Hand-over note: hand tensioner for steel strapping

I visited a packing firm that straps crates and pallets on loading docks. They need a hand-operated tool that pulls steel strap tight on a flat face. A separate crimping tool then fits the seal ahead of ours. Volume is 4,000 a year.

**Strap and load**
- Strap is 9.5 to 19 mm wide and 0.38 to 0.63 mm thick. Its two ends overlap on top of the load, so the tool handles two layers.
- The upper layer runs on to the supply coil and is cut only after sealing. The tool must go on and come off from the side.
- Slack is often half a metre, to be taken up without gripping afresh.
- Some crates offer a flat only 200 x 100 mm to stand on.

**Performance**
- 200 N from one hand should give at least 2.2 kN of pull, before friction between the layers. Nothing may take a permanent set at that effort.
- A full stroke should take up at least 15 mm.
- When a stroke is broken off anywhere, the strap may run back 2.5 mm at most.
- Opening the empty tool should take under 50 N. Freeing it from a sealed strap at 1 kN should take no more than 200 N.
- Small dents are accepted, but no continuous notch across the strap.

**Size and surroundings**
- At most 2.0 kg, and 320 mm long, 90 mm wide and 100 mm high with the tool at rest.
- Dusty docks, gloves, and an occasional drop of oil.

---

**Half a metre of slack in a 320 mm tool**

The strap decides the layout. A rack that pulls a gripper along cannot take up half a metre inside a 320 mm tool without gripping afresh. A windlass can, but it winds the strap on itself. The coil has to come out again before the tool can leave sideways, and the supply strap is still attached. So I choose a toothed wheel that presses both layers onto a fixed toothed plug and feeds the upper one forward. Its take-up has no end, and the throat can stay open on one side.

The hand gives 200 N. I put the knob's centre 228 mm behind the shaft and 34.4 mm above it, a radius of 231 mm, so the torque is 46 Nm. On a 35 mm wheel that is 46 / 0.0175 = 2.6 kN. A 45 mm wheel would feed more per stroke, but pull only 2.0 kN.

**A grip that grows with the pull**

A spring strong enough to hold 2.6 kN by itself could not be opened with 50 N. I hang the wheel in a swinging support instead, with its pivot 12.5 mm behind the shaft and 26 mm above it. The strap pulls the wheel's lowest point rearward, 43.5 mm below the pivot, and that wedges the wheel down with 43.5 / 12.5 = 3.5 times the pull, or about 2.2 times while the hand's 43 Nm lift the support. With the pivot 25 mm back the factor would be 1.7, and the teeth would need twice the friction. The spring then only has to start the bite: about 1 Nm, or 80 N at the wheel.

The price is load. At 2.6 kN the wheel presses with up to 9 kN, and the support pin carries about 9.5 kN. In double shear on 10 mm that is 61 MPa. The base is a C-frame round the open throat, so its wall bends. I make the wall 8 mm thick and estimate about 350 MPa in the base, with up to 480 MPa in one corner, against a yield near 750 MPa. That is still to be tested.

The shaft passes through a 15 mm wide window in this wall, and the window's ends stop the support after 9 degrees. The wheel then stands 2.5 mm above the plug, and the guiding toe 2.2 mm above the strap's land. Two of the thickest layers need 1.26 mm. With the jaws closed and empty, 0.25 mm remains between wheel and plug, so the teeth do not blunt each other and the thinnest pair, 0.76 mm, is still gripped. The plug has an M14 x 1 thread. Its crossed grooves let a wire lock it every quarter turn, in steps of 0.25 mm.

The wheel carries seven rings of 66 points, staggered by a 15 degree helix, so they dent the strap in separate places. The helix also steers narrow strap toward two guide pins. From pins to toe the lane is 19.8 mm.

**Driving and holding**

A pawl in the handle drives a 26-tooth ratchet on the same shaft. The handle swings 75 degrees, enough for five teeth, or 69 degrees and 21 mm of strap.

A single retaining pawl would let the strap back by a whole tooth, 4.2 mm. Doubling the teeth would halve that but also halve their thickness. I use two pawls side by side, half a tooth apart, each on half the ratchet's width. Half a tooth is 2.1 mm of strap, but a pawl needs up to 0.7 degrees more to drop in. The worst case is (6.9 + 0.7) degrees, or 2.3 mm; with 22 teeth it would be 2.7 mm. Five teeth need about 72 of the 75 degrees, as the wheel first settles back by 2.4, and leave too little for the lever's rest (see the weak spots), so I count on four, or 16.9 mm a stroke.

The full torque puts 46 / 0.0192 = 2.4 kN on one retaining pawl, which holds 5.25 mm of the ratchet's width. The tooth is 2.5 mm thick at its root, 0.85 mm below the load, and bends there with 6 x 2,400 x 0.85 / (5.25 x 2.5²), or about 370 MPa. The core of the ratchet yields at about 600 MPa.

The shaft has a square for the ratchet and a hexagon for the wheel. The 10.9 mm square sees about 46,000 / (0.208 x 10.9³) = 171 MPa in torsion. From the hexagon to the ratchet end the steps fall one way, so the shaft slides in from the open side. A clamped bearing sleeve closes that side and sets the end play.

**Letting go of a tight strap**

A separate release lever would be one more casting with its own pivot. I let the handle do it: at the end of the down stroke its heel lands on a pad of the base, and a further squeeze levers the support up. The pad's front slopes at 68 degrees, so its push runs forward and up, nearly along the shaft's own path. Hand and pad together work on the support as if the hand had an arm of about 300 mm. A strap at 1 kN holds the wheel down with 43.5 Nm, so about 145 N frees it. After 5 degrees a knuckle takes over on the pad's top and opens the rest. The thumb first lifts the drive pawl out.

**Making 4,000 a year**

Base, support and handle are investment castings in 42CrMo4, tempered to 30 HRC, milled on their fits and painted. Welded plate would mean many small pieces round bores that must line up, and a forging would leave the hood and the grip loop to be cut out. Casting asks for rounded edges, even walls, and stock where bores are cut.

The pawls are also cast in 42CrMo4, then drilled, hardened and ground in the bore. Their pins are turned from the same steel and hardened. Shaft, wheel, ratchet, plug, bearing and bushing are turned from 16MnCr5 and case-hardened. The wheel is broached and hobbed; the ratchet's bore is broached and its teeth are milled. Springs and lock wire are formed from spring wire.

The knob is moulded bakelite, 51 mm across. It is brittle, so its cross hole is 6.7 mm and the spring pin grips only the steel tang. The socket has 0.4 mm of play for casting scatter and paint.

I buy the 5 x 10 dowels, the 1/4 inch spring pin, an M5 x 16 clamp screw, an M6 x 12 countersunk screw and the printed label.

**Order of assembly**

Guide pins go into the base first, then the support spring and wheel, the support over them, and its pin. On the bench the handle gets its knob, label, pawl and ratchet, and the shaft gets its bushing and end screw. The handle drops in between support and outer lug, and the shaft passes through everything from the open side. Then come the bearing, set for end play and clamped, the retaining pawls and their pin, and last the plug and its wire.

**Check against the brief**

- Strap sizes and side entry: met; 2.1 mm at the tightest place, under the clamp screw's boss, against 1.26 mm, and a 19.8 mm lane.
- Half a metre of slack: met; the wheel turns without end.
- Standing room: met; the feet cover about 166 x 76 mm of the 200 x 100 mm.
- Pull at 200 N: not shown; bearing friction of 0.15 cuts 2.6 kN to about 2.3 kN, against 2.2 kN. If tests fall short, the lever must grow. Friction between the layers then leaves about 1.8 kN in the strap, to be tested.
- No permanent set: to be tested.
- Take-up per stroke: met, 21 mm; 16.9 mm with the lever's rest, against 15 mm.
- Run-back: 2.3 mm as drawn against 2.5 mm; scatter of the cast pawl noses can use up the rest, so their tolerance has to be worked out.
- Opening empty: about 25 N by estimate, to be tested.
- Freeing at 1 kN: about 145 N while the heel bears, to be tested; the thickest pair already holds the support about 4 degrees up, which leaves the heel little travel. On the knuckle the hand's arm falls to about 80 mm and 1 kN would take over 500 N, so heel and pad must be reshaped.
- No notch across the strap: to be tested.
- Mass: met, 1.8 kg against 2.0 kg.
- Size: met, 284 x 77 x 85 mm against 320 x 90 x 100 mm.
- Gloves: missed; the opening of the grip loop is only about 24 mm high, and a large finger is about 23 mm bare. Loop and lever must be raised, within the 15 mm of height left, of which the lever's rest takes 4 mm at the knob for each degree.
- Dust and oil: to be tested.

Some weak spots stay. A tighter strap needs more force to free, in proportion: about 290 N at 2 kN. Nothing limits the tension, and a hard pull can snap narrow strap, whose ends whip. A label of 54 x 10 mm on the lever's open side calls for a lighter pull on narrow strap, for eye protection and for standing out of the strap's line. The hazard stays open: the buyer must name the strap's breaking load, and below 2.6 kN the lever needs a force limiter. A hard press at the end of a slack stroke lifts the wheel, and from about 145 N it can let go a strap at 1 kN. A rest on the base must catch the lever short of the pad until the thumb moves it aside; its place has to be worked out. Strap under 19 mm has no outer guide; if the helix fails to steer it, the toe must become adjustable. The base's pivot hole has its centre only one diameter from the hollow for the wheel, where I would like one and a half. The clamp screw sits close to the edge of its boss, and the knob can shake by about 0.3 mm. Both edges have to be worked out at full load, and the socket needs a filler.

The model that follows still has the low loop and lever and the heel and pad to be reshaped, and it lacks the lever's rest; these changes and the open hazard of snapping strap hold up its release.

design.py (build123d, millimetres) builds the pieces and their assembly, and ends with product, the parts list, where each made piece names the folder of its shop programs. Its other words: bodies: what moves as one, the first standing still; joins: how the copies of a body hold; joints: a tree, each at 0 in the pose drawn; after: joints that move first; holds_by: the pair that keeps a setting, or hand, or load; flexible: thin and springy; stops: copies that meet at the end of a range; followers: pushed along until they touch; springs: their two ends; order: each copy with the way it comes from, and how far; show: about six seconds of the product at work; yearly: how many are made in a year; spec: the ratings, loads, sizes and flows of such a product. Part 1 of 2:

FILE: design.py
from functools import cache
from math import acos, atan2, copysign, cos, degrees, hypot, radians, sin, tan

from build123d import *


# Places in side view are (x, z): from the floor on the base, from the shaft on all that swings.
AXLE_Z = 25
PIVOT = Vector(12.5, 26)
LIFT, SWING, THUMB, HOLD_OPEN = 9, 75, 14, 15  # travel of support, handle, handle pawl and retaining pawls
PLAY, GRIP = 0.05, 0.04  # running and press fits, on the diameter
EDGE, LEAD = 1.5, 0.4  # radius on cast edges, chamfer on turned ones
ROCK = 0.6  # squeezed right down on the pad, the handle has turned so much less than the support that it lifts

# Layers along the shaft (y), from the open side
BOSS_Y, TOE_Y, GUIDE_Y = -28, -21.5, -1.7  # strap up to 19 mm (3/4 inch) runs between the toe and the guide pins
CHEEK_Y = (-22, -15)
WHEEL_Y = (-14.5, -2)
PIVOT_BOSS_Y = (-14.6, 1.9)
WALL_Y = (0, 8)
INNER_Y = (8.4, 15)
FORK_Y = (15.5, 33.5)
SLOT_Y = (19, 30)
LUG_Y = (34, 40)
GRIP_Y = (0, 17)
MID_Y = sum(GRIP_Y) / 2

# Base
FOOT_T, LANE_Z = 6.5, 7  # the strap lies on a land of the front foot, above the tip of the toe
FOOT_X, FOOT_FLARE, FOOT_CORNER_Y, FOOT_CORNER_R, FOOT_BULGE_Y = (-30.3, 21.5), 4, -26.5, (3, 8), -35.5
FOOT_EDGE = [(0, 0, 0, 0), (1.6, 0, 0.2, 0), (3.4, 0.4, 1.7, 0.2), (4.6, 1.2, 4.5, 0.6)]  # height; set-back at nose, side and rear
FOOT_TOP = [(5, 1.7, 13.5, 0.9), (6.2, 4, 15.5, 1.8), (LANE_Z, 7, 17.5, 3.5)]
WALL = [(-30, 0), (-30, 18), (-20, 18), (-19, 37), (-6, 42), (8, 38.5)]  # under the hood
NECK = [(-8, 36), (3, 52), (22, 50), (28, 33), (12, 30)]
PIVOT_BOSS_R = 13
RELIEF_R, SPRING_HUB_D = 18.5, 18  # the pivot boss is hollowed to clear the wheel, and its hub carries the spring's coil
SHROUD_R, SHROUD_Z = (20, 27.5), (17, 29)
THRUST_R, THRUST_Y = 13, -1.6
SEAT_Z, SEAT_DEPTH = 11, 0.6  # round the front guide pin
ROOT_R, ROOT_X = 2, (-14, 21)  # fillet where the foot leaves the wall
BUTTRESS, BUTTRESS_Y = [(1, 0), (1, 5), (17, 23), (25, 23), (25, 0)], 14  # backs the wall at the rear guide pin
GRIP_TOP = [(21, 0), (21, 17), (30.5, 38.5), (100, 36)]
GRIP_TAIL = [(126, 24), (135.5, 0)]
GRIP_HOLE = [(27, FOOT_T), (27, 22.5), (44, 32.5), (123, 28.5), (123, FOOT_T)]
GRIP_HOLE_R = [8.5, 10, 25, 14, 8]
RAIL_X, RAIL_Z, RAIL_PROUD = (41, 47, 97, 101), (0.4, 5.2), 0.9  # a raised strip on the flank of the grip's lower rail
PAD_Y, PAD_REAR, PAD_Z = (7.2, 34), 42, (32.5, 42)
PAD_SLOPE = 68  # of the pad's front face
LOBE_X, LOBE_Y = (22, 46), 31  # the foot on the ratchet side
REAR_FOOT_X, REAR_FOOT_W, REAR_TIP_T = (111, 134), 64, 4.5
WINDOW_W = 15
GUIDE_D, GUIDE_HOLE, GUIDE_L, GUIDE_Z, GUIDE_X = 5.01, 4.99, 10, 9.6, (-22.5, 16)  # ISO 8734 dowels, 5 m6

# Clutch plug and lock wire
PLUG_D, PLUG_PITCH, PLUG_Y = 14, 1, -8.5  # M14 x 1; the thin foot gives it five turns, with 35 MPa of shear at full tension
PLUG_Z, PLUG_FACE_D, PLUG_RIM, PLUG_CHAMFER = (0.3, LANE_Z + 0.25), 12, 0.55, 0.7  # the rim's bevel starts below the land, so strap rides up it
PLUG_ROWS, PLUG_TOOTH, PLUG_TOOTH_H = 7, 1.5, 0.7
GROOVE_W, GROOVE_Z = 2, 2
SOLE_GROOVE_W, SOLE_GROOVE = 3, 2.8  # its round ends are the spot faces of the wire's holes
WIRE_D, WIRE_BEND, WIRE_Z, WIRE_TOP = 1.2, 1.8, 1, 6.2
WIRE_HOLE, WIRE_HOLES, WIRE_SPAN, WIRE_LEAN = 1.8, 22, 22.2, 8  # the wire's legs lean in, and their tips pinch the foot

# Support
HOOD_R, HOOD_WALL, HOOD_REAR = 30, 4.5, -4.5
EAR_R, BOSS_R = 12.5, 13
RIB_R, RIB_Y = 8, (4.5, 6.3)  # on the hood's lump, behind the spring's hook
TOE_X, TOE_Z = (-14.5, -6.5), -19.7
CLAMP_Y, CLAMP_Z, CLAMP_R, CLAMP_END = -22.8, -13.4, 4, 7
CLAMP_SEAT, CLAMP_HEAD_D, CLAMP_CLEAR, SLIT = -9, 8.8, 5.3, 1.2
SOLE_Z, LUG_R, LUG_HUB_R = -23, 7.5, 10.5
BRIDGE_X, STOP_ANGLE = (-15.7, -5), 226

# Handle
HUB_R, STEP_R = 12, 14.7
# Squeezed, the heel bears on the pad's front, with the leverage to free a taut strap; from 5 degrees of lift the knuckle bears on its top, and opens the throat in the travel that is left
HEEL_AT, HEEL_R = Vector(14, 17), 16
KNUCKLE_AT, KNUCKLE_R, NOTCH_Z = Vector(33.5, 24.9), 5, 21
HANDLE_TOP = [(7, 32), (17, 38), (28, 42.3), (47, 47.3), (72, 51.2), (110, 53.2), (150, 51.2), (193, 44.5)]
HANDLE_UNDER = [(191.5, 33.5), (160, 35.8), (125, 35.2), (94, 32.9), (66, 30), (48, 26.4), (39, 22.8), (34, 18.3)]
FLANGE_W, FLANGE_T, WEB_W = (19, 12), 3.5, 6  # the flange narrows toward the knob
FLANGE_JOG, WEB_JOG = ((26, 50), (43, 70)), ((35, 64), (36, 68))  # x from and to, on the near and the far side
LABEL_X, LABEL_W = (127, 132), 8.5  # the web is thicker where it takes the label
LABEL_SIZE, LABEL_T, LABEL_AT, LABEL_TILT = (54, 10), 0.2, (96, 40.1), 3.5  # on the web's near flank, in line with the lever
FLARE_R, SLOT_END, SLOT_LIP = 6, 27, 15
KNOB_AT, KNOB_TILT = (228, 34.4), 9
COLLAR, COLLAR_X = (14, 18), (-37, -32.8)  # along the knob's axis, from its centre
BLEND = [(-42.5, 5, 9.5), (-39.1, 7.5, 12.6), (-36.4, 12, 16.2)]  # sections from the lever into the collar: place, width, height
TANG, TANG_R, TANG_ROOT, TANG_END, TANG_TAPER = (13.6, 16.6), 4, -34, 6, 1  # it fills the mouth of the knob

# Knob
KNOB_R, KNOB_NECK, KNOB_CONE = 25.4, -31.8, 30
SOCKET_PLAY, SOCKET_END = 0.4, 13  # the play takes the tang as cast and painted; the socket runs on to core the knob out
ROLL_D, ROLL_L, ROLL_WALL, ROLL_SLOT, ROLL_X, ROLL_MOUTH = 6.35, 44.5, 1.2, 0.7, -7, 9  # 1/4 inch spring pin: it grips the tang
ROLL_CLEAR = 6.7  # the knob is brittle, so its hole takes the pin at its free size

# Shaft and what sits on it
JOURNAL_D, TAIL_D, SPIGOT_D, HEX, SQUARE, SQUARE_R = 14, 10, 11, 15, 11, 1
BEARING_D, BEARING_PLAY, BEARING_LEAD = 20, 0.02, 0.3
BUSHING_D, BUSHING_WALL, BUSHING_Y = 15, 4.2, -27.6
END_SCREW_D, END_SCREW_L, END_HEAD_D, END_CLEAR = 6, 12, 13.44, 6.6
WHEEL_D = 35  # it stands 0.25 off the plug, a third of two layers of the thinnest strap
WHEEL_TEETH, WHEEL_HELIX, WHEEL_RINGS = 66, 15, 7  # ring grooves cut the teeth into staggered points; the left-hand helix steers strap to the guide pins
POINT_H, POINT_FLANK, POINT_TIP = 1, 25, (0.15, 0.35)  # the tip round the rim and across it
RATCHET_R, RATCHET_TEETH, RATCHET_W = 19.5, 26, 10.6
TOOTH_APEX, TOOTH_LAND, TOOTH_ROOT = 16.6, 4, 1  # radius where the flanks would meet, land in degrees, root radius
TOOTH = 360 / RATCHET_TEETH
WHEEL_MOUTH, RATCHET_MOUTH, SQUARE_LEAD = 17, 13, 1.2  # countersinks and a cone lead the shaft in

# Pins and pawls
PIN_D, PIN_HEAD_D, DRIVE_PIN_D, DRIVE_HEAD_D = 10, 12, 6, 8
HOLD_PIN_D, HOLD_HEAD_D, HOLD_HEAD_T = 8, 10, 1.5
DRIVE_AT, DRIVE_FACE = Vector(16, 21), 12  # pivot, and angle of the tooth that it pushes
LASH = 0.4  # the handle pawl pushes, and drops in so far behind a tooth
OVERRUN = 2.4  # at rest a tooth stands so far past the short pawl, which therefore drops in at the end of each full stroke
HOLD_AT, HOLD_FACE = Vector(-23.2, -15.5), DRIVE_FACE + 12 * TOOTH + OVERRUN  # the long pawl reaches half a tooth further
SHORT_RIDE, LONG_RIDE = 2, 5.7  # at rest they stand so far up a flank
DRIVE_NOSE, HOLD_NOSE = 3, 1.2  # a nose's thrust face runs so far past the teeth
DRIVE_R, HOLD_R, DRIVE_W, HOLD_W = 6.1, 7, 10.4, 9.3  # the pawls leave gaps too narrow for their springs' wire
TAIL_R, TAIL_Z, SPUR_Z = 1.2, -20.3, 16  # a retaining pawl's tail stops it on the support's bridge, the handle pawl's spur on the end of the slot
TAB_TIP, TAB_R = Vector(21.4, 54.3), 3
HORN = [(-26.8, -2), (-28.6, 0.6), (-30, -6)]  # pulled forward while the handle takes the load, it lets the wheel run back
POCKET_PLAY, POCKET_DEPTH = 0.3, 3.7  # for the pawl's spring
DRIVE_MOUTH, HOLD_MOUTH = -37, -69  # the way that a pocket opens for the spring's fixed leg

# Torsion springs: wire, coil radius, pitch, turns, heading and length of the fixed leg, the same of the moving leg
DRIVE_SPRING = (1.1, 4, 1.2, 2, -50, 13.5, 105, 8)  # its fixed leg reaches under the lip at the end of the handle's slot
HOLD_SPRING = (1, 5, 1.1, 2, -73, 7.7, 120, 8)  # its fixed leg bears low on the support's bridge
MAIN_SPRING = (2.5, 11, 3.3, -1, -0.9, 16, 113, 7.5)
ARCH_R, ARCH_TURN, ARCH_TAIL = 7.5, 115, 1.5  # the support spring's leg hooks over a lump on the hood


def polar(r, angle):
    return Vector(r * cos(radians(angle)), r * sin(radians(angle)))


AXLE = Vector(0, AXLE_Z)
FULCRUM = AXLE + HEEL_AT + polar(HEEL_R, PAD_SLOPE - 90)
PAD = [*[(FULCRUM.X + (z - FULCRUM.Y) / tan(radians(PAD_SLOPE)), z) for z in PAD_Z], *[(PAD_REAR, z) for z in PAD_Z[::-1]]]


def bearing(v):
    return degrees(atan2(v.Y, v.X))


def turned(point, about, angle):
    return about + (Vector(point) - about).rotate(Axis.Z, angle)


RISE = turned(AXLE, AXLE + PIVOT, -LIFT) - AXLE
INSET = RISE.normalized() * (WINDOW_W - JOURNAL_D + PLAY) / 2
WINDOW_ENDS = AXLE + INSET, AXLE + RISE - INSET


def nearest(shapes, *points):
    return [shapes.sort_by_distance(p)[0] for p in points]


def side(y):
    """Side-view plane at y; it extrudes toward the open side."""
    return Plane.XZ.offset(-y)


def slab(outline, y0, y1, near=0, far=0):
    """A side-view outline from y0 to y1, with radii on its near and far edges."""
    with BuildPart() as part:
        with BuildSketch(side(y1)):
            add(outline)
        extrude(amount=y1 - y0)
        for end, radius in ((0, near), (-1, far)):
            if radius:
                fillet(part.faces().filter_by(Axis.Y).sort_by(Axis.Y)[end].edges(), radius)
    return part.part


def rod(at, d, y0, y1):
    return Solid.make_cylinder(d / 2, y1 - y0, side(y1).shift_origin((Vector(at).X, y1, Vector(at).Y)))


def rounded(points, radii=()):
    """A polygon with a radius, or 0, at each corner."""
    with BuildSketch() as shape:
        with BuildLine():
            Polyline(*points, close=True)
        make_face()
        for point, radius in zip(points, radii):
            if radius:
                fillet(nearest(shape.vertices(), point), radius)
    return shape.sketch


def tangent(a, ra, b, rb):
    """The side on which a belt touches two circles as it runs anticlockwise from a to b."""
    return bearing(b - a) - degrees(acos((ra - rb) / (b - a).length))


def belt(*circles):
    """The outline round (centre, radius) circles, given anticlockwise."""
    corners = []
    for (a, ra), (b, rb) in zip(circles, circles[1:] + circles[:1]):
        angle = tangent(a, ra, b, rb)
        corners += [a + polar(ra, angle), b + polar(rb, angle)]
    with BuildSketch() as shape:
        add(rounded(corners))
        for centre, radius in circles:
            with Locations(centre):
                Circle(radius)
    return shape.sketch


def window(width):
    """The shaft's way through the wall; its ends stop the support."""
    with BuildSketch() as shape:
        SlotCenterPoint(AXLE + RISE / 2, WINDOW_ENDS[0], width)
    return shape.sketch


def front_foot():
    with BuildPart() as foot:
        for rows, ruled in ((FOOT_EDGE, False), (FOOT_EDGE[-1:] + FOOT_TOP, True)):
            for z, nose, flank, rear in rows:
                x0, x1, y = FOOT_X[0] + nose, FOOT_X[1] - rear, FOOT_CORNER_Y + flank * 0.8
                with BuildSketch(Plane.XY.offset(z)) as row:
                    with BuildLine():
                        Polyline((x0, y), (x0, WALL_Y[1] / 2), (x1 + FOOT_FLARE, WALL_Y[1] / 2), (x1, y))
                        ThreePointArc((x1, y), ((x0 + x1) / 2, FOOT_BULGE_Y + flank), (x0, y))
                    make_face()
                    for x, radius in zip((x0, x1), FOOT_CORNER_R):
                        fillet(nearest(row.vertices(), (x, y)), radius)
            loft(ruled=ruled)
    return foot.part


def rear_foot():
    x0, x1 = REAR_FOOT_X
    half = REAR_FOOT_W / 2
    with BuildPart() as foot:
        with BuildSketch(Plane.XY.shift_origin((0, MID_Y))):
            add(rounded([(x0, -half), (x1, -half), (x1, half), (x0, half)], [9, 13, 13, 9]))
        extrude(amount=FOOT_T)
        with BuildSketch(Plane.YZ.shift_origin((0, MID_Y, 0))):
            with BuildLine():
                Polyline((-half - 1, REAR_TIP_T), (-half - 1, 0), (half + 1, 0), (half + 1, REAR_TIP_T))
                ThreePointArc((half + 1, REAR_TIP_T), (0, FOOT_T - 0.1), (-half - 1, REAR_TIP_T))
            make_face()
        extrude(amount=x1 + 1, mode=Mode.INTERSECT)
        fillet(foot.faces().sort_by(Axis.Z)[-1].edges(), 3)
    return foot.part


@cache
def base_casting():
    pivot = AXLE + PIVOT
    with BuildSketch() as loop:
        with BuildLine():
            run = Polyline(GRIP_TAIL[-1], *GRIP_TOP)
            for point in GRIP_TAIL:
                run = TangentArc(run @ 1, point, tangent=run % 1)
        make_face()
        add(rounded(GRIP_HOLE, GRIP_HOLE_R), mode=Mode.SUBTRACT)
    with BuildSketch() as frame:
        add(loop.sketch)
        add(rounded([*WALL, GRIP_TOP[2], (24, 22), (24, 0)], [0, 2.5, 3, 9, 12, 10]))
    with BuildSketch() as shroud:
        with Locations(AXLE):
            Circle(SHROUD_R[1])
        add(rounded([(10, SHROUD_Z[0]), (40, SHROUD_Z[0]), (40, pivot.Y - 5), (10, pivot.Y - 5)]), mode=Mode.INTERSECT)
    with BuildPart() as base:
        add(slab(shroud.sketch, PIVOT_BOSS_Y[0] + 1, WALL_Y[0] + 1, near=EDGE))
        split(bisect_by=Plane((0, PIVOT_BOSS_Y[0] + 1, SHROUD_Z[1]), z_dir=(0, 1, 1)))
        add(slab(window(2 * SHROUD_R[0]), PIVOT_BOSS_Y[0], WALL_Y[0]), mode=Mode.SUBTRACT)
        add(slab(Face(Wire.make_circle(PIVOT_BOSS_R)).translate(pivot), *PIVOT_BOSS_Y, near=1, far=0.6))
        add(slab(window(2 * RELIEF_R), PIVOT_BOSS_Y[0], WALL_Y[0]), mode=Mode.SUBTRACT)
        add(rod(pivot, SPRING_HUB_D, PIVOT_BOSS_Y[1], WALL_Y[1]))
        add(slab(rounded(NECK), THRUST_Y + 0.2, PIVOT_BOSS_Y[1] - 0.6))
        add(slab(frame.sketch, *WALL_Y, near=EDGE))
        add(slab(loop.sketch, WALL_Y[1], GRIP_Y[1], far=EDGE))
        add(slab(rounded(PAD, [1, 1.5, 1.5, 1]), *PAD_Y, near=0.5, far=0.5))
        add(slab(rounded(BUTTRESS, [0, 2, 2]), WALL_Y[1], BUTTRESS_Y))
        with BuildSketch(Plane.XY.offset(RAIL_Z[0])):
            Polygon(*zip(RAIL_X, (0.3, -RAIL_PROUD, -RAIL_PROUD, 0.3)), (RAIL_X[-1], EDGE + 1), (RAIL_X[0], EDGE + 1), align=None)
        extrude(amount=RAIL_Z[1] - RAIL_Z[0])
        add(front_foot())
        add(rear_foot())
        with BuildPart() as lobe:
            with BuildSketch():
                add(rounded([(LOBE_X[0], MID_Y), (LOBE_X[1], MID_Y), (LOBE_X[1], LOBE_Y), (LOBE_X[0], LOBE_Y)], [0, 0, 10, 4]))
            extrude(amount=FOOT_T - 0.2)
            fillet(lobe.faces().sort_by(Axis.Z)[-1].edges(), 2)
        add(slab(rounded([(-31, LANE_Z), (ROOT_X[0], LANE_Z), (ROOT_X[0], SEAT_Z), (-31, SEAT_Z)]), -1, SEAT_DEPTH), mode=Mode.SUBTRACT)
        with BuildSketch(Plane.YZ.offset(ROOT_X[0])):
            with Locations((-ROOT_R, LANE_Z + ROOT_R)):
                Rectangle(ROOT_R + 1, ROOT_R + 3.5, align=(Align.MIN, Align.MAX))
                Circle(ROOT_R, mode=Mode.SUBTRACT)
        extrude(amount=ROOT_X[1] - ROOT_X[0])
        add(slab(window(2 * THRUST_R), THRUST_Y, WALL_Y[0], near=1))
        add(slab(window(WINDOW_W - 2), THRUST_Y, WALL_Y[1]), mode=Mode.SUBTRACT)
    return base.part


def make_base():
    with BuildPart() as base:
        add(base_casting())
        add(slab(window(WINDOW_W), THRUST_Y, WALL_Y[1]), mode=Mode.SUBTRACT)
        add(rod(AXLE + PIVOT, PIN_D, PIVOT_BOSS_Y[0], WALL_Y[1]), mode=Mode.SUBTRACT)
        for x in GUIDE_X:
            add(rod((x, GUIDE_Z), GUIDE_HOLE, GUIDE_Y, BUTTRESS_Y), mode=Mode.SUBTRACT)
        with BuildSketch(Plane.XY.shift_origin((0, PLUG_Y))):
            Circle(PLUG_D / 2)
            with GridLocations(WIRE_HOLES, 0, 2, 1):
                Circle(WIRE_HOLE / 2)
        extrude(amount=LANE_Z + 0.5, mode=Mode.SUBTRACT)
        with BuildSketch(Plane.XY.shift_origin((0, PLUG_Y))):
            SlotCenterToCenter(WIRE_HOLES, SOLE_GROOVE_W)
        extrude(amount=SOLE_GROOVE, mode=Mode.SUBTRACT)
    return base.part


def cheek(inner):
    """Outline of the support's near cheek, or of the deeper one behind the wall."""
    jaw, hub = PIVOT + polar(EAR_R, -50), BOSS_R - 1
    with BuildSketch() as shape:
        Circle(HOOD_R)
        add(rounded([(0, 0), PIVOT * 2, (-HOOD_R, 2 * HOOD_R), (-HOOD_R - 1, 0)]), mode=Mode.INTERSECT)
        add(rounded([(0, 0), jaw - polar(18, 40), jaw, PIVOT]))
        Circle(hub)
        with Locations(PIVOT):
            Circle(EAR_R)
        if inner:
            add(rounded([(0, 0), (-HOOD_R, 0), (-HOOD_R, SOLE_Z), (BRIDGE_X[1] + 1, SOLE_Z), polar(hub, -35)], [0, 0, 6, 3]))
        else:
            add(rounded([(0, 0), (TOE_X[0], 0), (TOE_X[0], -hub), (0, -hub)]))
            fillet(nearest(shape.vertices(), (TOE_X[0], 0)), 11)
        fillet(nearest(shape.vertices(), (0.6, HOOD_R)), 7)
        fillet(nearest(shape.vertices(), polar(hub, 38)), 4)
    return shape.sketch

@cache
def support_casting():
    with BuildSketch() as room:
        Circle(HOOD_R - HOOD_WALL)
        with Locations((HOOD_REAR, 0)):
            Rectangle(HOOD_R * 2, HOOD_R * 3, align=(Align.MIN, Align.CENTER))
        Rectangle(HOOD_R * 3, HOOD_R, align=(Align.CENTER, Align.MAX))
    with BuildSketch() as boss:
        with Locations(((TOE_X[0] + BOSS_R) / 2, 0)):
            SlotOverall(BOSS_R - TOE_X[0], 2 * BOSS_R)
        add(rounded([(TOE_X[0], 0), (TOE_X[0], TOE_Z), (TOE_X[1], TOE_Z), (TOE_X[1], 0)], [0, 2.5, 2.5]))
        fillet(nearest(boss.vertices(), (TOE_X[1], 1 - BOSS_R)), 0.8)
    lug = belt((Vector(), LUG_HUB_R), (HOLD_AT, LUG_R), (Vector(BRIDGE_X[1] - 1, SOLE_Z + 4), 4))
    stop = polar(HUB_R + 0.6, STOP_ANGLE)
    bridge = [(BRIDGE_X[0], SOLE_Z), (BRIDGE_X[1], SOLE_Z), polar(HUB_R + 0.9, STOP_ANGLE + 20), stop, stop * (BRIDGE_X[0] / stop.X)]
    wire, coil, *_, leg, reach = MAIN_SPRING
    lump = PIVOT + polar(coil + ARCH_R, leg + 90) + polar(reach, leg)
    with BuildPart() as support:
        add(slab(cheek(False), CHEEK_Y[0], INNER_Y[0], near=2))
        add(slab(cheek(True), *INNER_Y, far=EDGE))
        with Locations((lump.X, RIB_Y[0], lump.Y)):
            Sphere(hypot(ARCH_R, wire / 2) - wire / 2, rotation=(0, 90, 0))
        fillet(support.edges(Select.NEW), 3)
        add(slab(Face(Wire.make_circle(RIB_R)).translate(lump), *RIB_Y, far=1))
        add(slab(room.sketch, CHEEK_Y[1], INNER_Y[0]), mode=Mode.SUBTRACT)
        fillet(nearest(support.edges().filter_by(Axis.Z), (HOOD_REAR, CHEEK_Y[1], HOOD_R - 2)), 3)
        add(slab(boss.sketch, BOSS_Y, TOE_Y, near=EDGE))
        add(rod((0, 0), 2 * BOSS_R, TOE_Y, CHEEK_Y[1]))
        fillet(nearest(support.edges(), (-BOSS_R * 0.8, CHEEK_Y[0], BOSS_R * 0.7)), 2.5)
        with BuildPart(Plane.YZ.offset(CLAMP_SEAT - 1)) as barrel:
            with Locations((CLAMP_Y, CLAMP_Z)):
                Cylinder(CLAMP_R, CLAMP_END - CLAMP_SEAT + 1, align=(Align.CENTER, Align.CENTER, Align.MIN))
            fillet(barrel.edges().sort_by(Axis.X)[-1], 0.8)
        add(slab(lug, *LUG_Y, far=2))
        add(slab(rounded(bridge, [1, 1]), INNER_Y[1] - EDGE, LUG_Y[0]))
        add(rod((0, 0), 2 * RATCHET_R + 2, *SLOT_Y), mode=Mode.SUBTRACT)
        add(rod((0, 0), BEARING_D - 2, BOSS_Y, CHEEK_Y[1]), mode=Mode.SUBTRACT)
    return support.part

def make_support():
    with BuildPart() as support:
        add(support_casting())
        for at, d, y0, y1 in [((0, 0), BEARING_D, BOSS_Y, CHEEK_Y[1]), ((0, 0), JOURNAL_D, *INNER_Y), ((0, 0), TAIL_D, *LUG_Y),
                              (PIVOT, PIN_D, *CHEEK_Y), (PIVOT, PIN_HEAD_D, *INNER_Y), (HOLD_AT, HOLD_PIN_D, INNER_Y[0], LUG_Y[1])]:
            add(rod(at, d, y0, y1), mode=Mode.SUBTRACT)
        for d, x0, x1 in [(CLAMP_HEAD_D, -HOOD_R, CLAMP_SEAT), (CLAMP_CLEAR, CLAMP_SEAT, 0), (5, 0, BOSS_R)]:
            with BuildSketch(Plane.YZ.offset(x0)):
                with Locations((CLAMP_Y, CLAMP_Z)):
                    Circle(d / 2)
            extrude(amount=x1 - x0, mode=Mode.SUBTRACT)
        with BuildSketch(side(CHEEK_Y[1])):
            Rectangle(SLIT, -TOE_Z, align=(Align.CENTER, Align.MAX))
        extrude(amount=CHEEK_Y[1] - BOSS_Y, mode=Mode.SUBTRACT)
    return support.part


KNOB_PLACE = Pos(KNOB_AT[0], MID_Y, KNOB_AT[1]) * Rot(0, KNOB_TILT, 0)


def jog(xs, y0, y1):
    return Edge.make_spline([Vector(xs[0], y0), Vector(xs[1], y1)], [Vector(1, 0), Vector(1, 0)])


def recess(way):
    """The hollow under the flange on the near (-1) or far (1) flank."""
    k, end = way > 0, HANDLE_TOP[-1][0] + 1
    start, pad, web, out = FORK_Y[k] + way * 0.3, MID_Y + way * LABEL_W / 2, MID_Y + way * WEB_W / 2, MID_Y + way * 45
    with BuildPart() as tool:
        with BuildSketch():
            with BuildLine():
                add([jog(WEB_JOG[k], start, pad), jog(LABEL_X, pad, web)])
                Line((WEB_JOG[k][1], pad), (LABEL_X[0], pad))
                Line((LABEL_X[1], web), (end - FLARE_R, web))
                TangentArc((end - FLARE_R, web), (end, web + way * FLARE_R), tangent=(1, 0))
                Polyline((end, web + way * FLARE_R), (end, out), (20, out), (20, start), (WEB_JOG[k][0], start))
            make_face()
        extrude(amount=60)
        with BuildSketch(side(60)):
            with BuildLine():
                roof = Spline(*[(x, z - FLANGE_T) for x, z in HANDLE_TOP])
                Polyline(roof @ 1, ((roof @ 1).X, 0), ((roof @ 0).X, 0), roof @ 0)
            make_face()
        extrude(amount=120, mode=Mode.INTERSECT)
        crease = [e for e in tool.edges() if e.bounding_box().min.Z > 1 and abs(e.center().Y - out) > 1 and e.center().X > 21]
        fillet(crease, 2)
    return tool.part


@cache
def handle_casting():
    step, under = STOP_ANGLE - SWING, tangent(Vector(), HUB_R, HEEL_AT, HEEL_R)
    heel = [HEEL_AT + polar(HEEL_R, angle) for angle in (0, under / 2, under)]
    with BuildSketch() as outline:
        with BuildLine():
            Spline(*HANDLE_TOP)
            Line(HANDLE_TOP[-1], HANDLE_UNDER[0])
            Spline(*HANDLE_UNDER)
            Line(HANDLE_UNDER[-1], heel[0])
            ThreePointArc(*heel)
            Line(heel[-1], polar(HUB_R, under))
            ThreePointArc(polar(HUB_R, under), polar(HUB_R, 240), polar(HUB_R, step))
            Line(polar(HUB_R, step), polar(STEP_R, step))
            ThreePointArc(polar(STEP_R, step), polar(STEP_R, 120), polar(STEP_R, 85))
            Line(polar(STEP_R, 85), HANDLE_TOP[0])
        make_face()
        fillet(nearest(outline.vertices(), HANDLE_TOP[0], polar(STEP_R, 85)), 4)
    near, far, end = MID_Y - FLANGE_W[0] / 2, MID_Y + FLANGE_W[0] / 2, HANDLE_TOP[-1][0] + 1
    with BuildPart() as handle:
        add(slab(outline.sketch, near - 1, FORK_Y[1] + 1))
        with BuildSketch():
            with BuildLine():
                add([jog(FLANGE_JOG[0], FORK_Y[0], near), jog(FLANGE_JOG[1], FORK_Y[1], far)])
                tips = [TangentArc((xs[1], y), (end, MID_Y + way * FLANGE_W[1] / 2), tangent=(1, 0)) @ 1 for xs, y, way in zip(FLANGE_JOG, (near, far), (-1, 1))]
                Line(*tips)
                Polyline((FLANGE_JOG[0][0], FORK_Y[0]), (-20, FORK_Y[0]), (-20, FORK_Y[1]), (FLANGE_JOG[1][0], FORK_Y[1]))
            make_face()
        extrude(amount=60, both=True, mode=Mode.INTERSECT)
        top = nearest(handle.faces(), (110, MID_Y, 60))[0]
        fillet([e for e in top.edges() if e.bounding_box().size.X > 1], EDGE)
        add([recess(-1), recess(1)], mode=Mode.SUBTRACT)
        for width, z in ((FLANGE_W[0], HANDLE_TOP[5][1] - FLANGE_T - 1), (LABEL_W, HANDLE_UNDER[3][1])):
            fillet(nearest(handle.edges(), *[(HANDLE_TOP[5][0], MID_Y + way * width / 2, z) for way in (-1, 1)]), 1)
        notch = [(heel[0].X, 0), (PAD_REAR, 0), (PAD_REAR, NOTCH_Z), (heel[0].X, NOTCH_Z)]
        add(slab(rounded(notch, [0, 0, 0, 0.5]), 0, LUG_Y[1]), mode=Mode.SUBTRACT)
        add(rod(KNUCKLE_AT, 2 * KNUCKLE_R, FORK_Y[0] + EDGE, FORK_Y[1] - EDGE))
        with BuildPart() as collar:
            with BuildSketch(Plane(KNOB_PLACE * Plane.YZ.offset(COLLAR_X[0]).location)):
                RectangleRounded(*COLLAR, 3)
            extrude(amount=COLLAR_X[1] - COLLAR_X[0])
            fillet(collar.edges(), 1.5)
        with BuildPart():
            for x, width, height in BLEND:
                with BuildSketch(Plane(KNOB_PLACE * Plane.YZ.offset(x).location)):
                    RectangleRounded(width, height, 2.2)
            loft()
        with BuildSketch(Plane(KNOB_PLACE * Plane.YZ.offset(TANG_ROOT).location)):
            RectangleRounded(*TANG, TANG_R)
        extrude(amount=TANG_END - TANG_ROOT, taper=TANG_TAPER)
        slot = [(-20, -20), (KNUCKLE_AT.X, -20), (KNUCKLE_AT.X, SLOT_LIP), (SLOT_END, SLOT_LIP), (SLOT_END, 60), (-20, 60)]
        add(slab(rounded(slot), *SLOT_Y, near=0.5, far=0.5), mode=Mode.SUBTRACT)
    return handle.part


def make_handle():
    with BuildPart() as handle:
        add(handle_casting())
        for at, near, far in [((0, 0), JOURNAL_D, TAIL_D), (DRIVE_AT, DRIVE_HEAD_D, DRIVE_PIN_D)]:
            add([rod(at, near, FORK_Y[0], SLOT_Y[0]), rod(at, far, SLOT_Y[1], FORK_Y[1])], mode=Mode.SUBTRACT)
        add(KNOB_PLACE * rod((ROLL_X, 0), ROLL_D, -KNOB_R, KNOB_R), mode=Mode.SUBTRACT)
    return handle.part


def make_label():
    with BuildPart() as label:
        with BuildSketch(side(MID_Y - LABEL_W / 2)):
            with Locations(LABEL_AT):
                RectangleRounded(*LABEL_SIZE, 1, rotation=LABEL_TILT)
        extrude(amount=LABEL_T)
    return label.part


def knob_moulding():
    touch = polar(KNOB_R, 90 + KNOB_CONE)
    neck = (KNOB_NECK, (KNOB_R + KNOB_NECK * sin(radians(KNOB_CONE))) / cos(radians(KNOB_CONE)))
    with BuildPart() as knob:
        with BuildSketch() as half:
            with BuildLine():
                Polyline((KNOB_R, 0), (KNOB_NECK, 0), neck, touch)
                RadiusArc(touch, (KNOB_R, 0), KNOB_R)
            make_face()
            fillet(nearest(half.vertices(), neck), 0.8)
        revolve(axis=Axis.X)
        with BuildSketch(Plane.YZ.offset(TANG_ROOT)):
            RectangleRounded(TANG[0] + SOCKET_PLAY, TANG[1] + SOCKET_PLAY, TANG_R)
        extrude(amount=SOCKET_END - TANG_ROOT, taper=TANG_TAPER, mode=Mode.SUBTRACT)
    return knob.part


def make_knob():
    with BuildPart() as knob:
        add(knob_moulding())
        with Locations(*[Pos(ROLL_X, way * KNOB_R) * Rot(-90 * way, 0, 0) for way in (-1, 1)]):
            CounterSinkHole(ROLL_CLEAR / 2, ROLL_MOUTH / 2, KNOB_R, 90)
    return knob.part


def turning(*steps, lead=LEAD):
    """A round piece along z from (diameter, from, to) steps, with both ends chamfered."""
    with BuildPart() as part:
        for d, z0, z1 in steps:
            with Locations((0, 0, (z0 + z1) / 2)):
                Cylinder(d / 2, z1 - z0)
        ends = part.edges().filter_by(GeomType.CIRCLE).sort_by(Axis.Z)
        chamfer([ends[0], ends[-1]], lead)
    return part.part


def along_shaft(at, y):
    """Places a piece that is built along z so that z points to the open side."""
    return Pos(Vector(at).X, y, Vector(at).Y) * Rot(90, 0, 0)


# The shaft is built from its ratchet end: these are the ends of tail, square, journal, hexagon and spigot.
SHAFT_Z = [LUG_Y[1] - y for y in (SLOT_Y[1] - 0.2, SLOT_Y[0], WHEEL_Y[1], WHEEL_Y[0], BUSHING_Y + BUSHING_WALL + 0.2)]
SHAFT_D = (TAIL_D - PLAY, JOURNAL_D - PLAY, SPIGOT_D - PLAY)
SHAFT_HEX, SHAFT_SQUARE, SHAFT_BAR = HEX - 0.1, SQUARE - 0.1, 16.8
SHAFT_THREAD, SHAFT_DRILL = 10, 14


def make_shaft():
    tail, square, journal, hexagon, end = SHAFT_Z
    with BuildPart() as shaft:
        add(turning((SHAFT_D[0], 0, tail), (SHAFT_D[1], tail, journal), (SHAFT_BAR, journal, hexagon), (SHAFT_D[2], hexagon, end)))
        chamfer(nearest(shaft.edges().filter_by(GeomType.CIRCLE), (SHAFT_D[1] / 2, 0, tail)), SQUARE_LEAD)
        chamfer(nearest(shaft.edges().filter_by(GeomType.CIRCLE), (SHAFT_BAR / 2, 0, journal)), LEAD)
        with BuildSketch(Plane.XY.offset(tail)):
            Circle(SHAFT_BAR)
            Rectangle(SHAFT_SQUARE, SHAFT_SQUARE, mode=Mode.SUBTRACT)
        extrude(amount=square - tail, mode=Mode.SUBTRACT)
        with BuildSketch(Plane.XY.offset(journal)):
            Circle(SHAFT_BAR)
            RegularPolygon(SHAFT_HEX / 2, 6, major_radius=False, mode=Mode.SUBTRACT)
        extrude(amount=hexagon - journal, mode=Mode.SUBTRACT)
        with Locations((0, 0, end)):
            Hole(END_SCREW_D / 2, SHAFT_THREAD)
            Hole((END_SCREW_D - 1) / 2, SHAFT_DRILL)
    return shaft.part


WHEEL_W = WHEEL_Y[1] - WHEEL_Y[0]
RING_PITCH = WHEEL_W / WHEEL_RINGS
RING_Z = [(k + 0.5) * RING_PITCH for k in range(WHEEL_RINGS)]


def wheel_point():
    """One point of the wheel, on +x: the section of a tooth, crossed by that of a ring."""
    rim, sunk = WHEEL_D / 2, POINT_H + 0.05
    planes = Plane.XY.rotated((WHEEL_HELIX, 0, 0)), Plane.XZ
    with BuildPart() as point:
        for plane, tip, mode in zip(planes, POINT_TIP, (Mode.ADD, Mode.INTERSECT)):
            root = tip / 2 + sunk * tan(radians(POINT_FLANK))
            with BuildSketch(plane):
                Polygon((rim - sunk, -root), (rim, -tip / 2), (rim, tip / 2), (rim - sunk, root), align=None)
            extrude(amount=RING_PITCH, both=True, mode=mode)
    return point.part


@cache
def make_feedwheel():
    point, twist = wheel_point(), degrees(tan(radians(WHEEL_HELIX)) / (WHEEL_D / 2 - POINT_H / 2))
    with BuildPart() as wheel:
        with BuildSketch():
            Circle(WHEEL_D / 2 - POINT_H)
            RegularPolygon(HEX / 2, 6, major_radius=False, mode=Mode.SUBTRACT)
        extrude(amount=WHEEL_W)
        with Locations((0, 0, WHEEL_W)):
            CounterSinkHole(HEX / 2 - 1, WHEEL_MOUTH / 2, WHEEL_W, 90)
        with Locations(*[Pos(0, 0, z) * Rot(0, 0, -twist * z) for z in RING_Z]), PolarLocations(0, WHEEL_TEETH, 180 / WHEEL_TEETH):
            add(point)
    return wheel.part


def make_ratchet():
    with BuildPart() as ratchet:
        with BuildSketch() as teeth:
            corners = [(RATCHET_R, -TOOTH_LAND), (RATCHET_R, 0), (TOOTH_APEX, 0)]
            Polygon(*[polar(r, DRIVE_FACE + k * TOOTH + a) for k in range(RATCHET_TEETH) for r, a in corners], align=None)
            fillet(teeth.vertices().sort_by_distance((0, 0, 0))[:RATCHET_TEETH], TOOTH_ROOT)
            RectangleRounded(SQUARE, SQUARE, SQUARE_R, mode=Mode.SUBTRACT)
        extrude(amount=RATCHET_W)
        with Locations((0, 0, RATCHET_W)):
            CounterSinkHole(SQUARE / 2 - 1, RATCHET_MOUTH / 2, RATCHET_W, 90)
    return ratchet.part


BEARING_L, BUSHING_L = WHEEL_Y[0] - 0.3 - BOSS_Y, WHEEL_Y[0] - BUSHING_Y


def make_bearing():
    with BuildPart() as sleeve:
        add(turning((BEARING_D - BEARING_PLAY, 0, BEARING_L), lead=BEARING_LEAD))
        Hole(BUSHING_D / 2, BEARING_L)
    return sleeve.part


def make_bushing():
    with BuildPart() as bushing:
        add(turning((BUSHING_D - PLAY, 0, BUSHING_L)))
        Hole(SPIGOT_D / 2, BUSHING_L - BUSHING_WALL)
        with Locations((0, 0, BUSHING_L)):
            CounterSinkHole(END_CLEAR / 2, END_HEAD_D / 2, BUSHING_L, 90)
    return bushing.part


def pin_steps(d, head, head_y, tip_y):
    """A pin's head is pressed into one cheek, and its shank reaches through the other."""
    seat, length = abs(head_y[1] - head_y[0]) - 0.2, abs(tip_y - head_y[0]) - 0.1
    return (head + GRIP, 0, seat), (d - PLAY, seat, length)


SUPPORT_PIN = pin_steps(PIN_D, PIN_HEAD_D, INNER_Y[::-1], CHEEK_Y[0])
DRIVE_PIN = pin_steps(DRIVE_PIN_D, DRIVE_HEAD_D, (FORK_Y[0], SLOT_Y[0]), FORK_Y[1])
HOLD_PIN = ((HOLD_HEAD_D, -HOLD_HEAD_T, 0), *pin_steps(HOLD_PIN_D, HOLD_PIN_D, LUG_Y[::-1], INNER_Y[0]))  # its head stops on the lug


def make_support_pin():
    return turning(*SUPPORT_PIN, lead=0.5)


def make_handle_pawl_pin():
    return turning(*DRIVE_PIN)


def make_retaining_pawl_pin():
    return turning(*HOLD_PIN)


FLANK = bearing(polar(RATCHET_R, TOOTH - TOOTH_LAND) - polar(TOOTH_APEX, 0))


def nose(face, pivot, beyond, ride=0):
    """Corners of a pawl's nose in the tooth gap at that angle: inner edge, tip, thrust face."""
    gap = [polar(TOOTH_APEX, face) + polar(6, face + FLANK - 3), polar(TOOTH_APEX, face), polar(RATCHET_R + beyond, face)]
    return [turned(p, pivot, ride) - pivot for p in gap]


def pawl_casting(outline, hub, width, spring, mouth, near=False):
    """A pawl about its pivot, with a pocket for the spring in its far or its near face."""
    wire, coil, *_, moving, reach = spring
    wall = polar(coil + wire / 2, moving - 90)
    end = wall + polar(reach + 2, moving)
    with BuildPart() as pawl:
        with BuildSketch():
            add(outline)
            Circle(hub)
        extrude(amount=width)
        with BuildPart(mode=Mode.SUBTRACT) as pocket:
            with BuildSketch(Plane.XY.offset((width - POCKET_DEPTH) * near)):
                Circle(coil + wire / 2 + POCKET_PLAY)
                add(rounded([wall, end, end + polar(3, moving + 90), wall + polar(3, moving + 90)], [0, 1, 1]))
                add(rounded([(0, 0), polar(reach * 2, mouth - 14), polar(reach * 2, mouth + 30), polar(reach, mouth + 80)]))
            extrude(amount=POCKET_DEPTH)
            fillet(pocket.edges().group_by(Axis.Z)[0 if near else -1], 0.5)
    return pawl.part


def handle_pawl_casting():
    tab = TAB_TIP - DRIVE_AT
    up = bearing(tab)
    left, right = tab + polar(TAB_R, up + 90) + polar(TAB_R, up), tab + polar(TAB_R, up - 90) + polar(TAB_R, up)
    spur = turned((SLOT_END - TAIL_R, SPUR_Z), DRIVE_AT, -THUMB) - DRIVE_AT
    outline = [*nose(DRIVE_FACE + LASH, DRIVE_AT, DRIVE_NOSE), spur + polar(TAIL_R - 0.3, -10), polar(DRIVE_R + 0.4, 0), (6.5, 11), right, left, (-1.2, 13), polar(DRIVE_R, 160), polar(DRIVE_R - 0.5, 235)]
    shape = rounded(outline, [3, TOOTH_ROOT, 1, 0, 0, 10, TAB_R - 0.2, TAB_R - 0.2, 10]) + belt((Vector(), DRIVE_R - 1.5), (spur, TAIL_R))
    return pawl_casting(shape, DRIVE_R, DRIVE_W, DRIVE_SPRING, DRIVE_MOUTH)


def retaining_pawl_casting(face, ride, near):
    """Its pocket is in the outer face, so that the bore lies in line with the half of the ratchet that it holds."""
    outline = [*nose(face, HOLD_AT, HOLD_NOSE, ride), *[Vector(p) - HOLD_AT for p in HORN], polar(HOLD_R, 180), polar(HOLD_R - 0.1, 25)]
    tail = turned((BRIDGE_X[0] - TAIL_R, TAIL_Z), HOLD_AT, -HOLD_OPEN) - HOLD_AT
    return pawl_casting(rounded(outline, [4, TOOTH_ROOT, 1, 1, 0.5, 15]) + belt((Vector(), HOLD_R - 1.5), (tail, TAIL_R)), HOLD_R, HOLD_W, HOLD_SPRING, HOLD_MOUTH, near)


def long_pawl_casting():
    return retaining_pawl_casting(HOLD_FACE - TOOTH / 2, LONG_RIDE, near=False)


def short_pawl_casting():
    return retaining_pawl_casting(HOLD_FACE, SHORT_RIDE, near=True)


def bored(casting, d):
    with BuildPart() as pawl:
        add(casting)
        Hole(d / 2)
    return pawl.part


def make_handle_pawl():
    return bored(handle_pawl_casting(), DRIVE_PIN_D)


def make_long_pawl():
    return bored(long_pawl_casting(), HOLD_PIN_D)


def make_short_pawl():
    return bored(short_pawl_casting(), HOLD_PIN_D)


def coiling(spring):
    """Start angle and sweep of a torsion spring's coil about z; its turns are anticlockwise if positive."""
    _, _, _, turns, fixed, _, moving, _ = spring
    way = copysign(1, turns)
    start, end = fixed + way * 90, moving - way * 90
    return start, turns * 360 + (end - start + 180) % 360 - 180

def wire_path(spring):
    """From the tip of the fixed leg through the coil to the tip of the moving one."""
    _, coil, pitch, turns, fixed, fixed_l, moving, moving_l = spring
    (start, sweep_angle), arcs = coiling(spring), 12 * abs(turns)
    with BuildLine() as path:
        run = Line(polar(coil, start) + polar(fixed_l, fixed), polar(coil, start))
        for k in range(1, arcs + 1):
            rise = Vector(0, 0, pitch * abs(sweep_angle) / 360 * min((k - 0.5) / (arcs - 1), 1))
            run = TangentArc(run @ 1, polar(coil, start + sweep_angle * k / arcs) + rise, tangent=run % 1)
        run = Line(run @ 1, run @ 1 + (run % 1) * moving_l)
        if spring == MAIN_SPRING:
            run = TangentArc(run @ 1, turned(run @ 1, run @ 1 + polar(ARCH_R, moving + 90), ARCH_TURN), tangent=run % 1)
            Line(run @ 1, run @ 1 + (run % 1) * ARCH_TAIL)
    return path.wire()


def wound(spring):
    path = wire_path(spring)
    with BuildPart() as part:
        with BuildSketch(Plane(path @ 0, z_dir=path % 0)):
            Circle(spring[0] / 2)
        sweep(path=path)
    return part.part


def make_support_spring():
    return wound(MAIN_SPRING)


def make_handle_pawl_spring():
    return wound(DRIVE_SPRING)


def make_retaining_pawl_spring():
    return wound(HOLD_SPRING)


def make_clutch_plug():
    (z0, z1), r, face = PLUG_Z, PLUG_D / 2, PLUG_FACE_D / 2
    with BuildPart() as plug:
        with BuildSketch(Plane.XZ):
            Polygon((0, z0), (r - PLUG_CHAMFER, z0), (r, z0 + PLUG_CHAMFER), (r, z1 - PLUG_RIM), (face, z1), (0, z1), align=None)
        revolve(axis=Axis.Z)
        for plane in (Plane.XZ, Plane.YZ):
            with BuildSketch(plane):
                with Locations((0, z1)), GridLocations(PLUG_TOOTH, 0, PLUG_ROWS, 1):
                    Rectangle(PLUG_TOOTH_H * 2 ** 0.5, PLUG_TOOTH_H * 2 ** 0.5, rotation=45)
                Rectangle(GROOVE_W, 2 * GROOVE_Z)
            extrude(amount=PLUG_D, both=True, mode=Mode.SUBTRACT)
    return plug.part


WIRE_ROOT = Vector(-WIRE_SPAN / 2, WIRE_Z)
WIRE_TIP = WIRE_ROOT + polar(WIRE_TOP - WIRE_Z, 90 - WIRE_LEAN)


def make_lock_wire():
    with BuildPart() as wire:
        with BuildLine(Plane.XZ) as path:
            FilletPolyline((WIRE_TIP.X, WIRE_TIP.Y), (WIRE_ROOT.X, WIRE_Z), (-WIRE_ROOT.X, WIRE_Z), (-WIRE_TIP.X, WIRE_TIP.Y), radius=WIRE_BEND)
        with BuildSketch(Plane(path.wire() @ 0, z_dir=path.wire() % 0)):
            Circle(WIRE_D / 2)
        sweep(path=path.wire())
    return wire.part


def make_guide_pin():
    return turning((GUIDE_D, 0, GUIDE_L))


def make_roll_pin():
    with BuildPart() as pin:
        add(turning((ROLL_D, -ROLL_L / 2, ROLL_L / 2), lead=0.5))
        Hole(ROLL_D / 2 - ROLL_WALL)
        Box(ROLL_SLOT, ROLL_D, ROLL_L, align=(Align.CENTER, Align.MAX, Align.CENTER), mode=Mode.SUBTRACT)
    return pin.part

def socket_screw(head, key, depth):
    with BuildPart() as screw:
        with BuildSketch(Plane.XZ):
            Polygon(*head, align=None)
        revolve(axis=Axis.Z)
        with BuildSketch(Plane.XY.offset(head[-1][1])):
            RegularPolygon(key / 2, 6, major_radius=False)
        extrude(amount=-depth, mode=Mode.SUBTRACT)
    return screw.part


def make_clamp_screw():  # ISO 4762 M5 x 16
    return socket_screw([(0, -16), (1.9, -16), (2.5, -15.4), (2.5, 0), (4.25, 0), (4.25, 4.5), (3.85, 5), (0, 5)], 4, 2.75)


def make_end_screw():  # ISO 10642 M6 x 12
    r, head = END_SCREW_D / 2, END_HEAD_D / 2
    return socket_screw([(0, -END_SCREW_L), (r - 0.6, -END_SCREW_L), (r, 0.6 - END_SCREW_L), (r, r - head), (head, 0), (0, 0)], 4, 2.6)


RATCHET_Y = (sum(SLOT_Y) + RATCHET_W) / 2
DRIVE_Y = (sum(SLOT_Y) + DRIVE_W) / 2
HOLD_Y = (sum(SLOT_Y) / 2 - 0.05, sum(SLOT_Y) / 2 + 0.05 + HOLD_W)  # far faces of the short and the long pawl
SEATED = 0.6  # from the far end of a pocket to its spring's first turn
DRIVE_SPRING_Y, HOLD_SPRING_Y = DRIVE_Y - SEATED, (HOLD_Y[0] - HOLD_W + POCKET_DEPTH - SEATED, HOLD_Y[1] - SEATED)
MAIN_SPRING_Y = RIB_Y[0] - MAIN_SPRING[0] / 2 + MAIN_SPRING[2] * abs(coiling(MAIN_SPRING)[1]) / 360

if __name__ == "__main__":
    axle = Pos(0, 0, AXLE_Z)
    retaining_spring, guide_pin = make_retaining_pawl_spring(), make_guide_pin()
    assembly = Compound(children=[
        Location() * make_base(),  # Base-1
        *[along_shaft((x, GUIDE_Z), GUIDE_Y + GUIDE_L) * guide_pin for x in GUIDE_X],  # Guide pin
        Pos(0, PLUG_Y) * make_clutch_plug(),  # Clutch plug-1
        Pos(0, PLUG_Y) * make_lock_wire(),  # Lock wire-1
        axle * make_support(),  # Support-1
        axle * along_shaft(PIVOT, INNER_Y[1]) * make_support_pin(),  # Support pin-1
        axle * along_shaft(PIVOT, MAIN_SPRING_Y) * make_support_spring(),  # Support spring-1
        axle * along_shaft((0, 0), BOSS_Y + BEARING_L) * make_bearing(),  # Bearing-1
        axle * Pos(CLAMP_SEAT, CLAMP_Y, CLAMP_Z) * Rot(0, -90, 0) * make_clamp_screw(),  # Clamp screw-1
        axle * along_shaft((0, 0), LUG_Y[1]) * make_shaft(),  # Shaft-1
        axle * along_shaft((0, 0), WHEEL_Y[1]) * make_feedwheel(),  # Feedwheel-1
        axle * along_shaft((0, 0), RATCHET_Y) * make_ratchet(),  # Ratchet-1
        axle * along_shaft((0, 0), WHEEL_Y[0]) * make_bushing(),  # Bushing-1
        axle * along_shaft((0, 0), BUSHING_Y) * make_end_screw(),  # End screw-1
        axle * along_shaft(HOLD_AT, LUG_Y[1]) * make_retaining_pawl_pin(),  # Retaining pawl pin-1
        axle * along_shaft(HOLD_AT, HOLD_Y[0]) * make_short_pawl(),  # Short pawl-1
        axle * along_shaft(HOLD_AT, HOLD_Y[1]) * make_long_pawl(),  # Long pawl-1
        *[axle * along_shaft(HOLD_AT, y) * retaining_spring for y in HOLD_SPRING_Y],  # Retaining pawl spring
        axle * make_handle(),  # Handle-1
        axle * along_shaft(DRIVE_AT, FORK_Y[0]) * Rot(180, 0, 0) * make_handle_pawl_pin(),  # Handle pawl pin-1
        axle * along_shaft(DRIVE_AT, DRIVE_Y) * make_handle_pawl(),  # Handle pawl-1
        axle * along_shaft(DRIVE_AT, DRIVE_SPRING_Y) * make_handle_pawl_spring(),  # Handle pawl spring-1
        axle * KNOB_PLACE * make_knob(),  # Knob-1
        axle * KNOB_PLACE * along_shaft((ROLL_X, 0), 0) * make_roll_pin(),  # Roll pin-1
        axle * make_label(),  # Label-1
    ])

GOLD, BLACK = "#a8875a paint", "blackened steel"
ALLOY = "alloy steel 42CrMo4"  # the foundry tempers its castings to 30 HRC before they are machined; that is no step of its own
CASE, WIRE = "case-hardening steel 16MnCr5", "spring steel"
ALONG_TANG = list(polar(1, -KNOB_TILT).rotate(Axis.X, 90))


def made(material, finish, *names):
    return {n: {"folder": n.lower().replace(" ", "_"), "material": material, "finish": finish} for n in names}


def spot(at, y):
    """A point of the product, from its place in side view on what swings."""
    return [Vector(at).X, y, Vector(at).Y + AXLE_Z]


def thread(male, y, z0, z1):
    return {"male": male, "d": PLUG_D, "pitch": PLUG_PITCH, "from": [0, y, z0], "to": [0, y, z1]}


def legs(copy, spring, at, y, fixed, moving):
    first, last = [spot(at + tip, y - tip.Z) for tip in wire_path(spring).positions([0, 1])]
    return {"copy": copy, "from": [fixed, first], "to": [moving, last]}


product = {
    "name": "Feedwheel tensioner for steel strapping",
    "yearly": 4000,
    "pieces": {
        "Base": {"folder": "base", "material": ALLOY, "finish": GOLD, "threads": [thread(False, PLUG_Y, 0, LANE_Z)]},
        "Clutch plug": {"folder": "clutch_plug", "material": CASE, "finish": BLACK, "threads": [thread(True, 0, PLUG_Z[0] + PLUG_CHAMFER, PLUG_Z[1] - PLUG_RIM)]},
        **made(ALLOY, GOLD, "Support", "Handle"),
        **made(ALLOY, BLACK, "Handle pawl", "Long pawl", "Short pawl", "Support pin", "Handle pawl pin", "Retaining pawl pin"),
        **made("bakelite", "#e62e28 plastic", "Knob"),
        **made(CASE, BLACK, "Shaft", "Feedwheel", "Ratchet", "Bearing", "Bushing"),
        "Support spring": {"folder": "support_spring", "material": WIRE, "finish": BLACK, "flexible": True},  # its long leg is sprung over the hood
        **made(WIRE, BLACK, "Handle pawl spring", "Retaining pawl spring"),
        "Lock wire": {"folder": "lock_wire", "material": WIRE, "finish": BLACK, "flexible": True},
        "Guide pin": {"bought": "hardened dowel pin 5 m6 x 10, steel, ISO 8734", "material": "hardened steel, 60 HRC", "finish": BLACK, "grams": 1.5},
        "Roll pin": {"bought": "slotted spring pin 1/4 x 1-3/4 inch", "material": WIRE, "finish": BLACK, "grams": 6.5},
        "Label": {"bought": "printed self-adhesive label 54 x 10 mm, polyester", "material": "polyester film", "finish": "#f2c230 plastic", "grams": 0.2},
        "Clamp screw": {"bought": "ISO4762 M5x16", "finish": BLACK},
        "End screw": {"bought": "ISO10642 M6x12", "finish": BLACK},
    },
    "bodies": {
        "base": ["Base-1"],
        "support": ["Support-1", "Support pin-1", "Bearing-1", "Clamp screw-1", "Retaining pawl pin-1"],
        "wheel": ["Shaft-1", "Feedwheel-1", "Ratchet-1", "Bushing-1", "End screw-1"],
        "handle": ["Handle-1", "Handle pawl pin-1", "Knob-1", "Roll pin-1", "Label-1"],
        "handle pawl": ["Handle pawl-1"],
        "long pawl": ["Long pawl-1"],
        "short pawl": ["Short pawl-1"],
    },
    "joins": [
        ["Guide pin-1", "Base-1", "press"], ["Guide pin-2", "Base-1", "press"], ["Handle pawl pin-1", "Handle-1", "press"],
        ["Support pin-1", "Support-1", "press"], ["Retaining pawl pin-1", "Support-1", "press"], ["Bearing-1", "Support-1", "clamp"],
        ["Roll pin-1", "Handle-1", "press"],  # it is 6.6 across when free, and drawn as fitted
        ["Label-1", "Handle-1", "glue"],
        ["Lock wire-1", "Base-1", "clamp"],
        ["End screw-1", "Shaft-1", "glue"],  # threadlocker: the bushing's drag would undo it
    ],
    "joints": [
        {"name": "lift", "type": "hinge", "on": "base", "moves": "support", "at": spot(PIVOT, 0), "axis": [0, 1, 0], "range": [0, LIFT], "after": {"pump": ROCK}},
        {"name": "pump", "type": "hinge", "on": "support", "moves": "handle", "at": spot((0, 0), SLOT_Y[0]), "axis": [0, -1, 0], "range": [0, SWING], "holds_by": "hand"},
        {"name": "feed", "type": "hinge", "on": "support", "moves": "wheel", "at": spot((0, 0), 0), "axis": [0, 1, 0]},
        {"name": "drive", "type": "hinge", "on": "handle", "moves": "handle pawl", "at": spot(DRIVE_AT, DRIVE_Y), "axis": [0, -1, 0], "range": [0, THUMB]},
        {"name": "hold long", "type": "hinge", "on": "support", "moves": "long pawl", "at": spot(HOLD_AT, HOLD_Y[1]), "axis": [0, -1, 0], "range": [-LONG_RIDE, HOLD_OPEN]},
        {"name": "hold short", "type": "hinge", "on": "support", "moves": "short pawl", "at": spot(HOLD_AT, HOLD_Y[0]), "axis": [0, -1, 0], "range": [-SHORT_RIDE, HOLD_OPEN]},
    ],
    "stops": [
        {"joint": "lift", "at": 0, "between": ["Shaft-1", "Base-1"]},
        {"joint": "lift", "at": LIFT, "between": ["Shaft-1", "Base-1"]},
        {"joint": "pump", "at": 0, "between": ["Handle-1", "Base-1"]},
        {"joint": "pump", "at": SWING, "between": ["Handle-1", "Support-1"]},
        {"joint": "drive", "at": THUMB, "between": ["Handle pawl-1", "Handle-1"]},
        {"joint": "hold long", "at": HOLD_OPEN, "between": ["Long pawl-1", "Support-1"]},
        {"joint": "hold short", "at": HOLD_OPEN, "between": ["Short pawl-1", "Support-1"]},
    ],
    "followers": [
        {"joint": "drive", "between": ["Handle pawl-1", "Ratchet-1"], "toward": -1},
        {"joint": "hold long", "between": ["Long pawl-1", "Ratchet-1"], "toward": -1},
        {"joint": "hold short", "between": ["Short pawl-1", "Ratchet-1"], "toward": -1},
    ],
    "springs": [
        legs("Support spring-1", MAIN_SPRING, PIVOT, MAIN_SPRING_Y, "base", "support"),
        legs("Handle pawl spring-1", DRIVE_SPRING, DRIVE_AT, DRIVE_SPRING_Y, "handle", "handle pawl"),
        legs("Retaining pawl spring-1", HOLD_SPRING, HOLD_AT, HOLD_SPRING_Y[0], "support", "short pawl"),
        legs("Retaining pawl spring-2", HOLD_SPRING, HOLD_AT, HOLD_SPRING_Y[1], "support", "long pawl"),
    ],
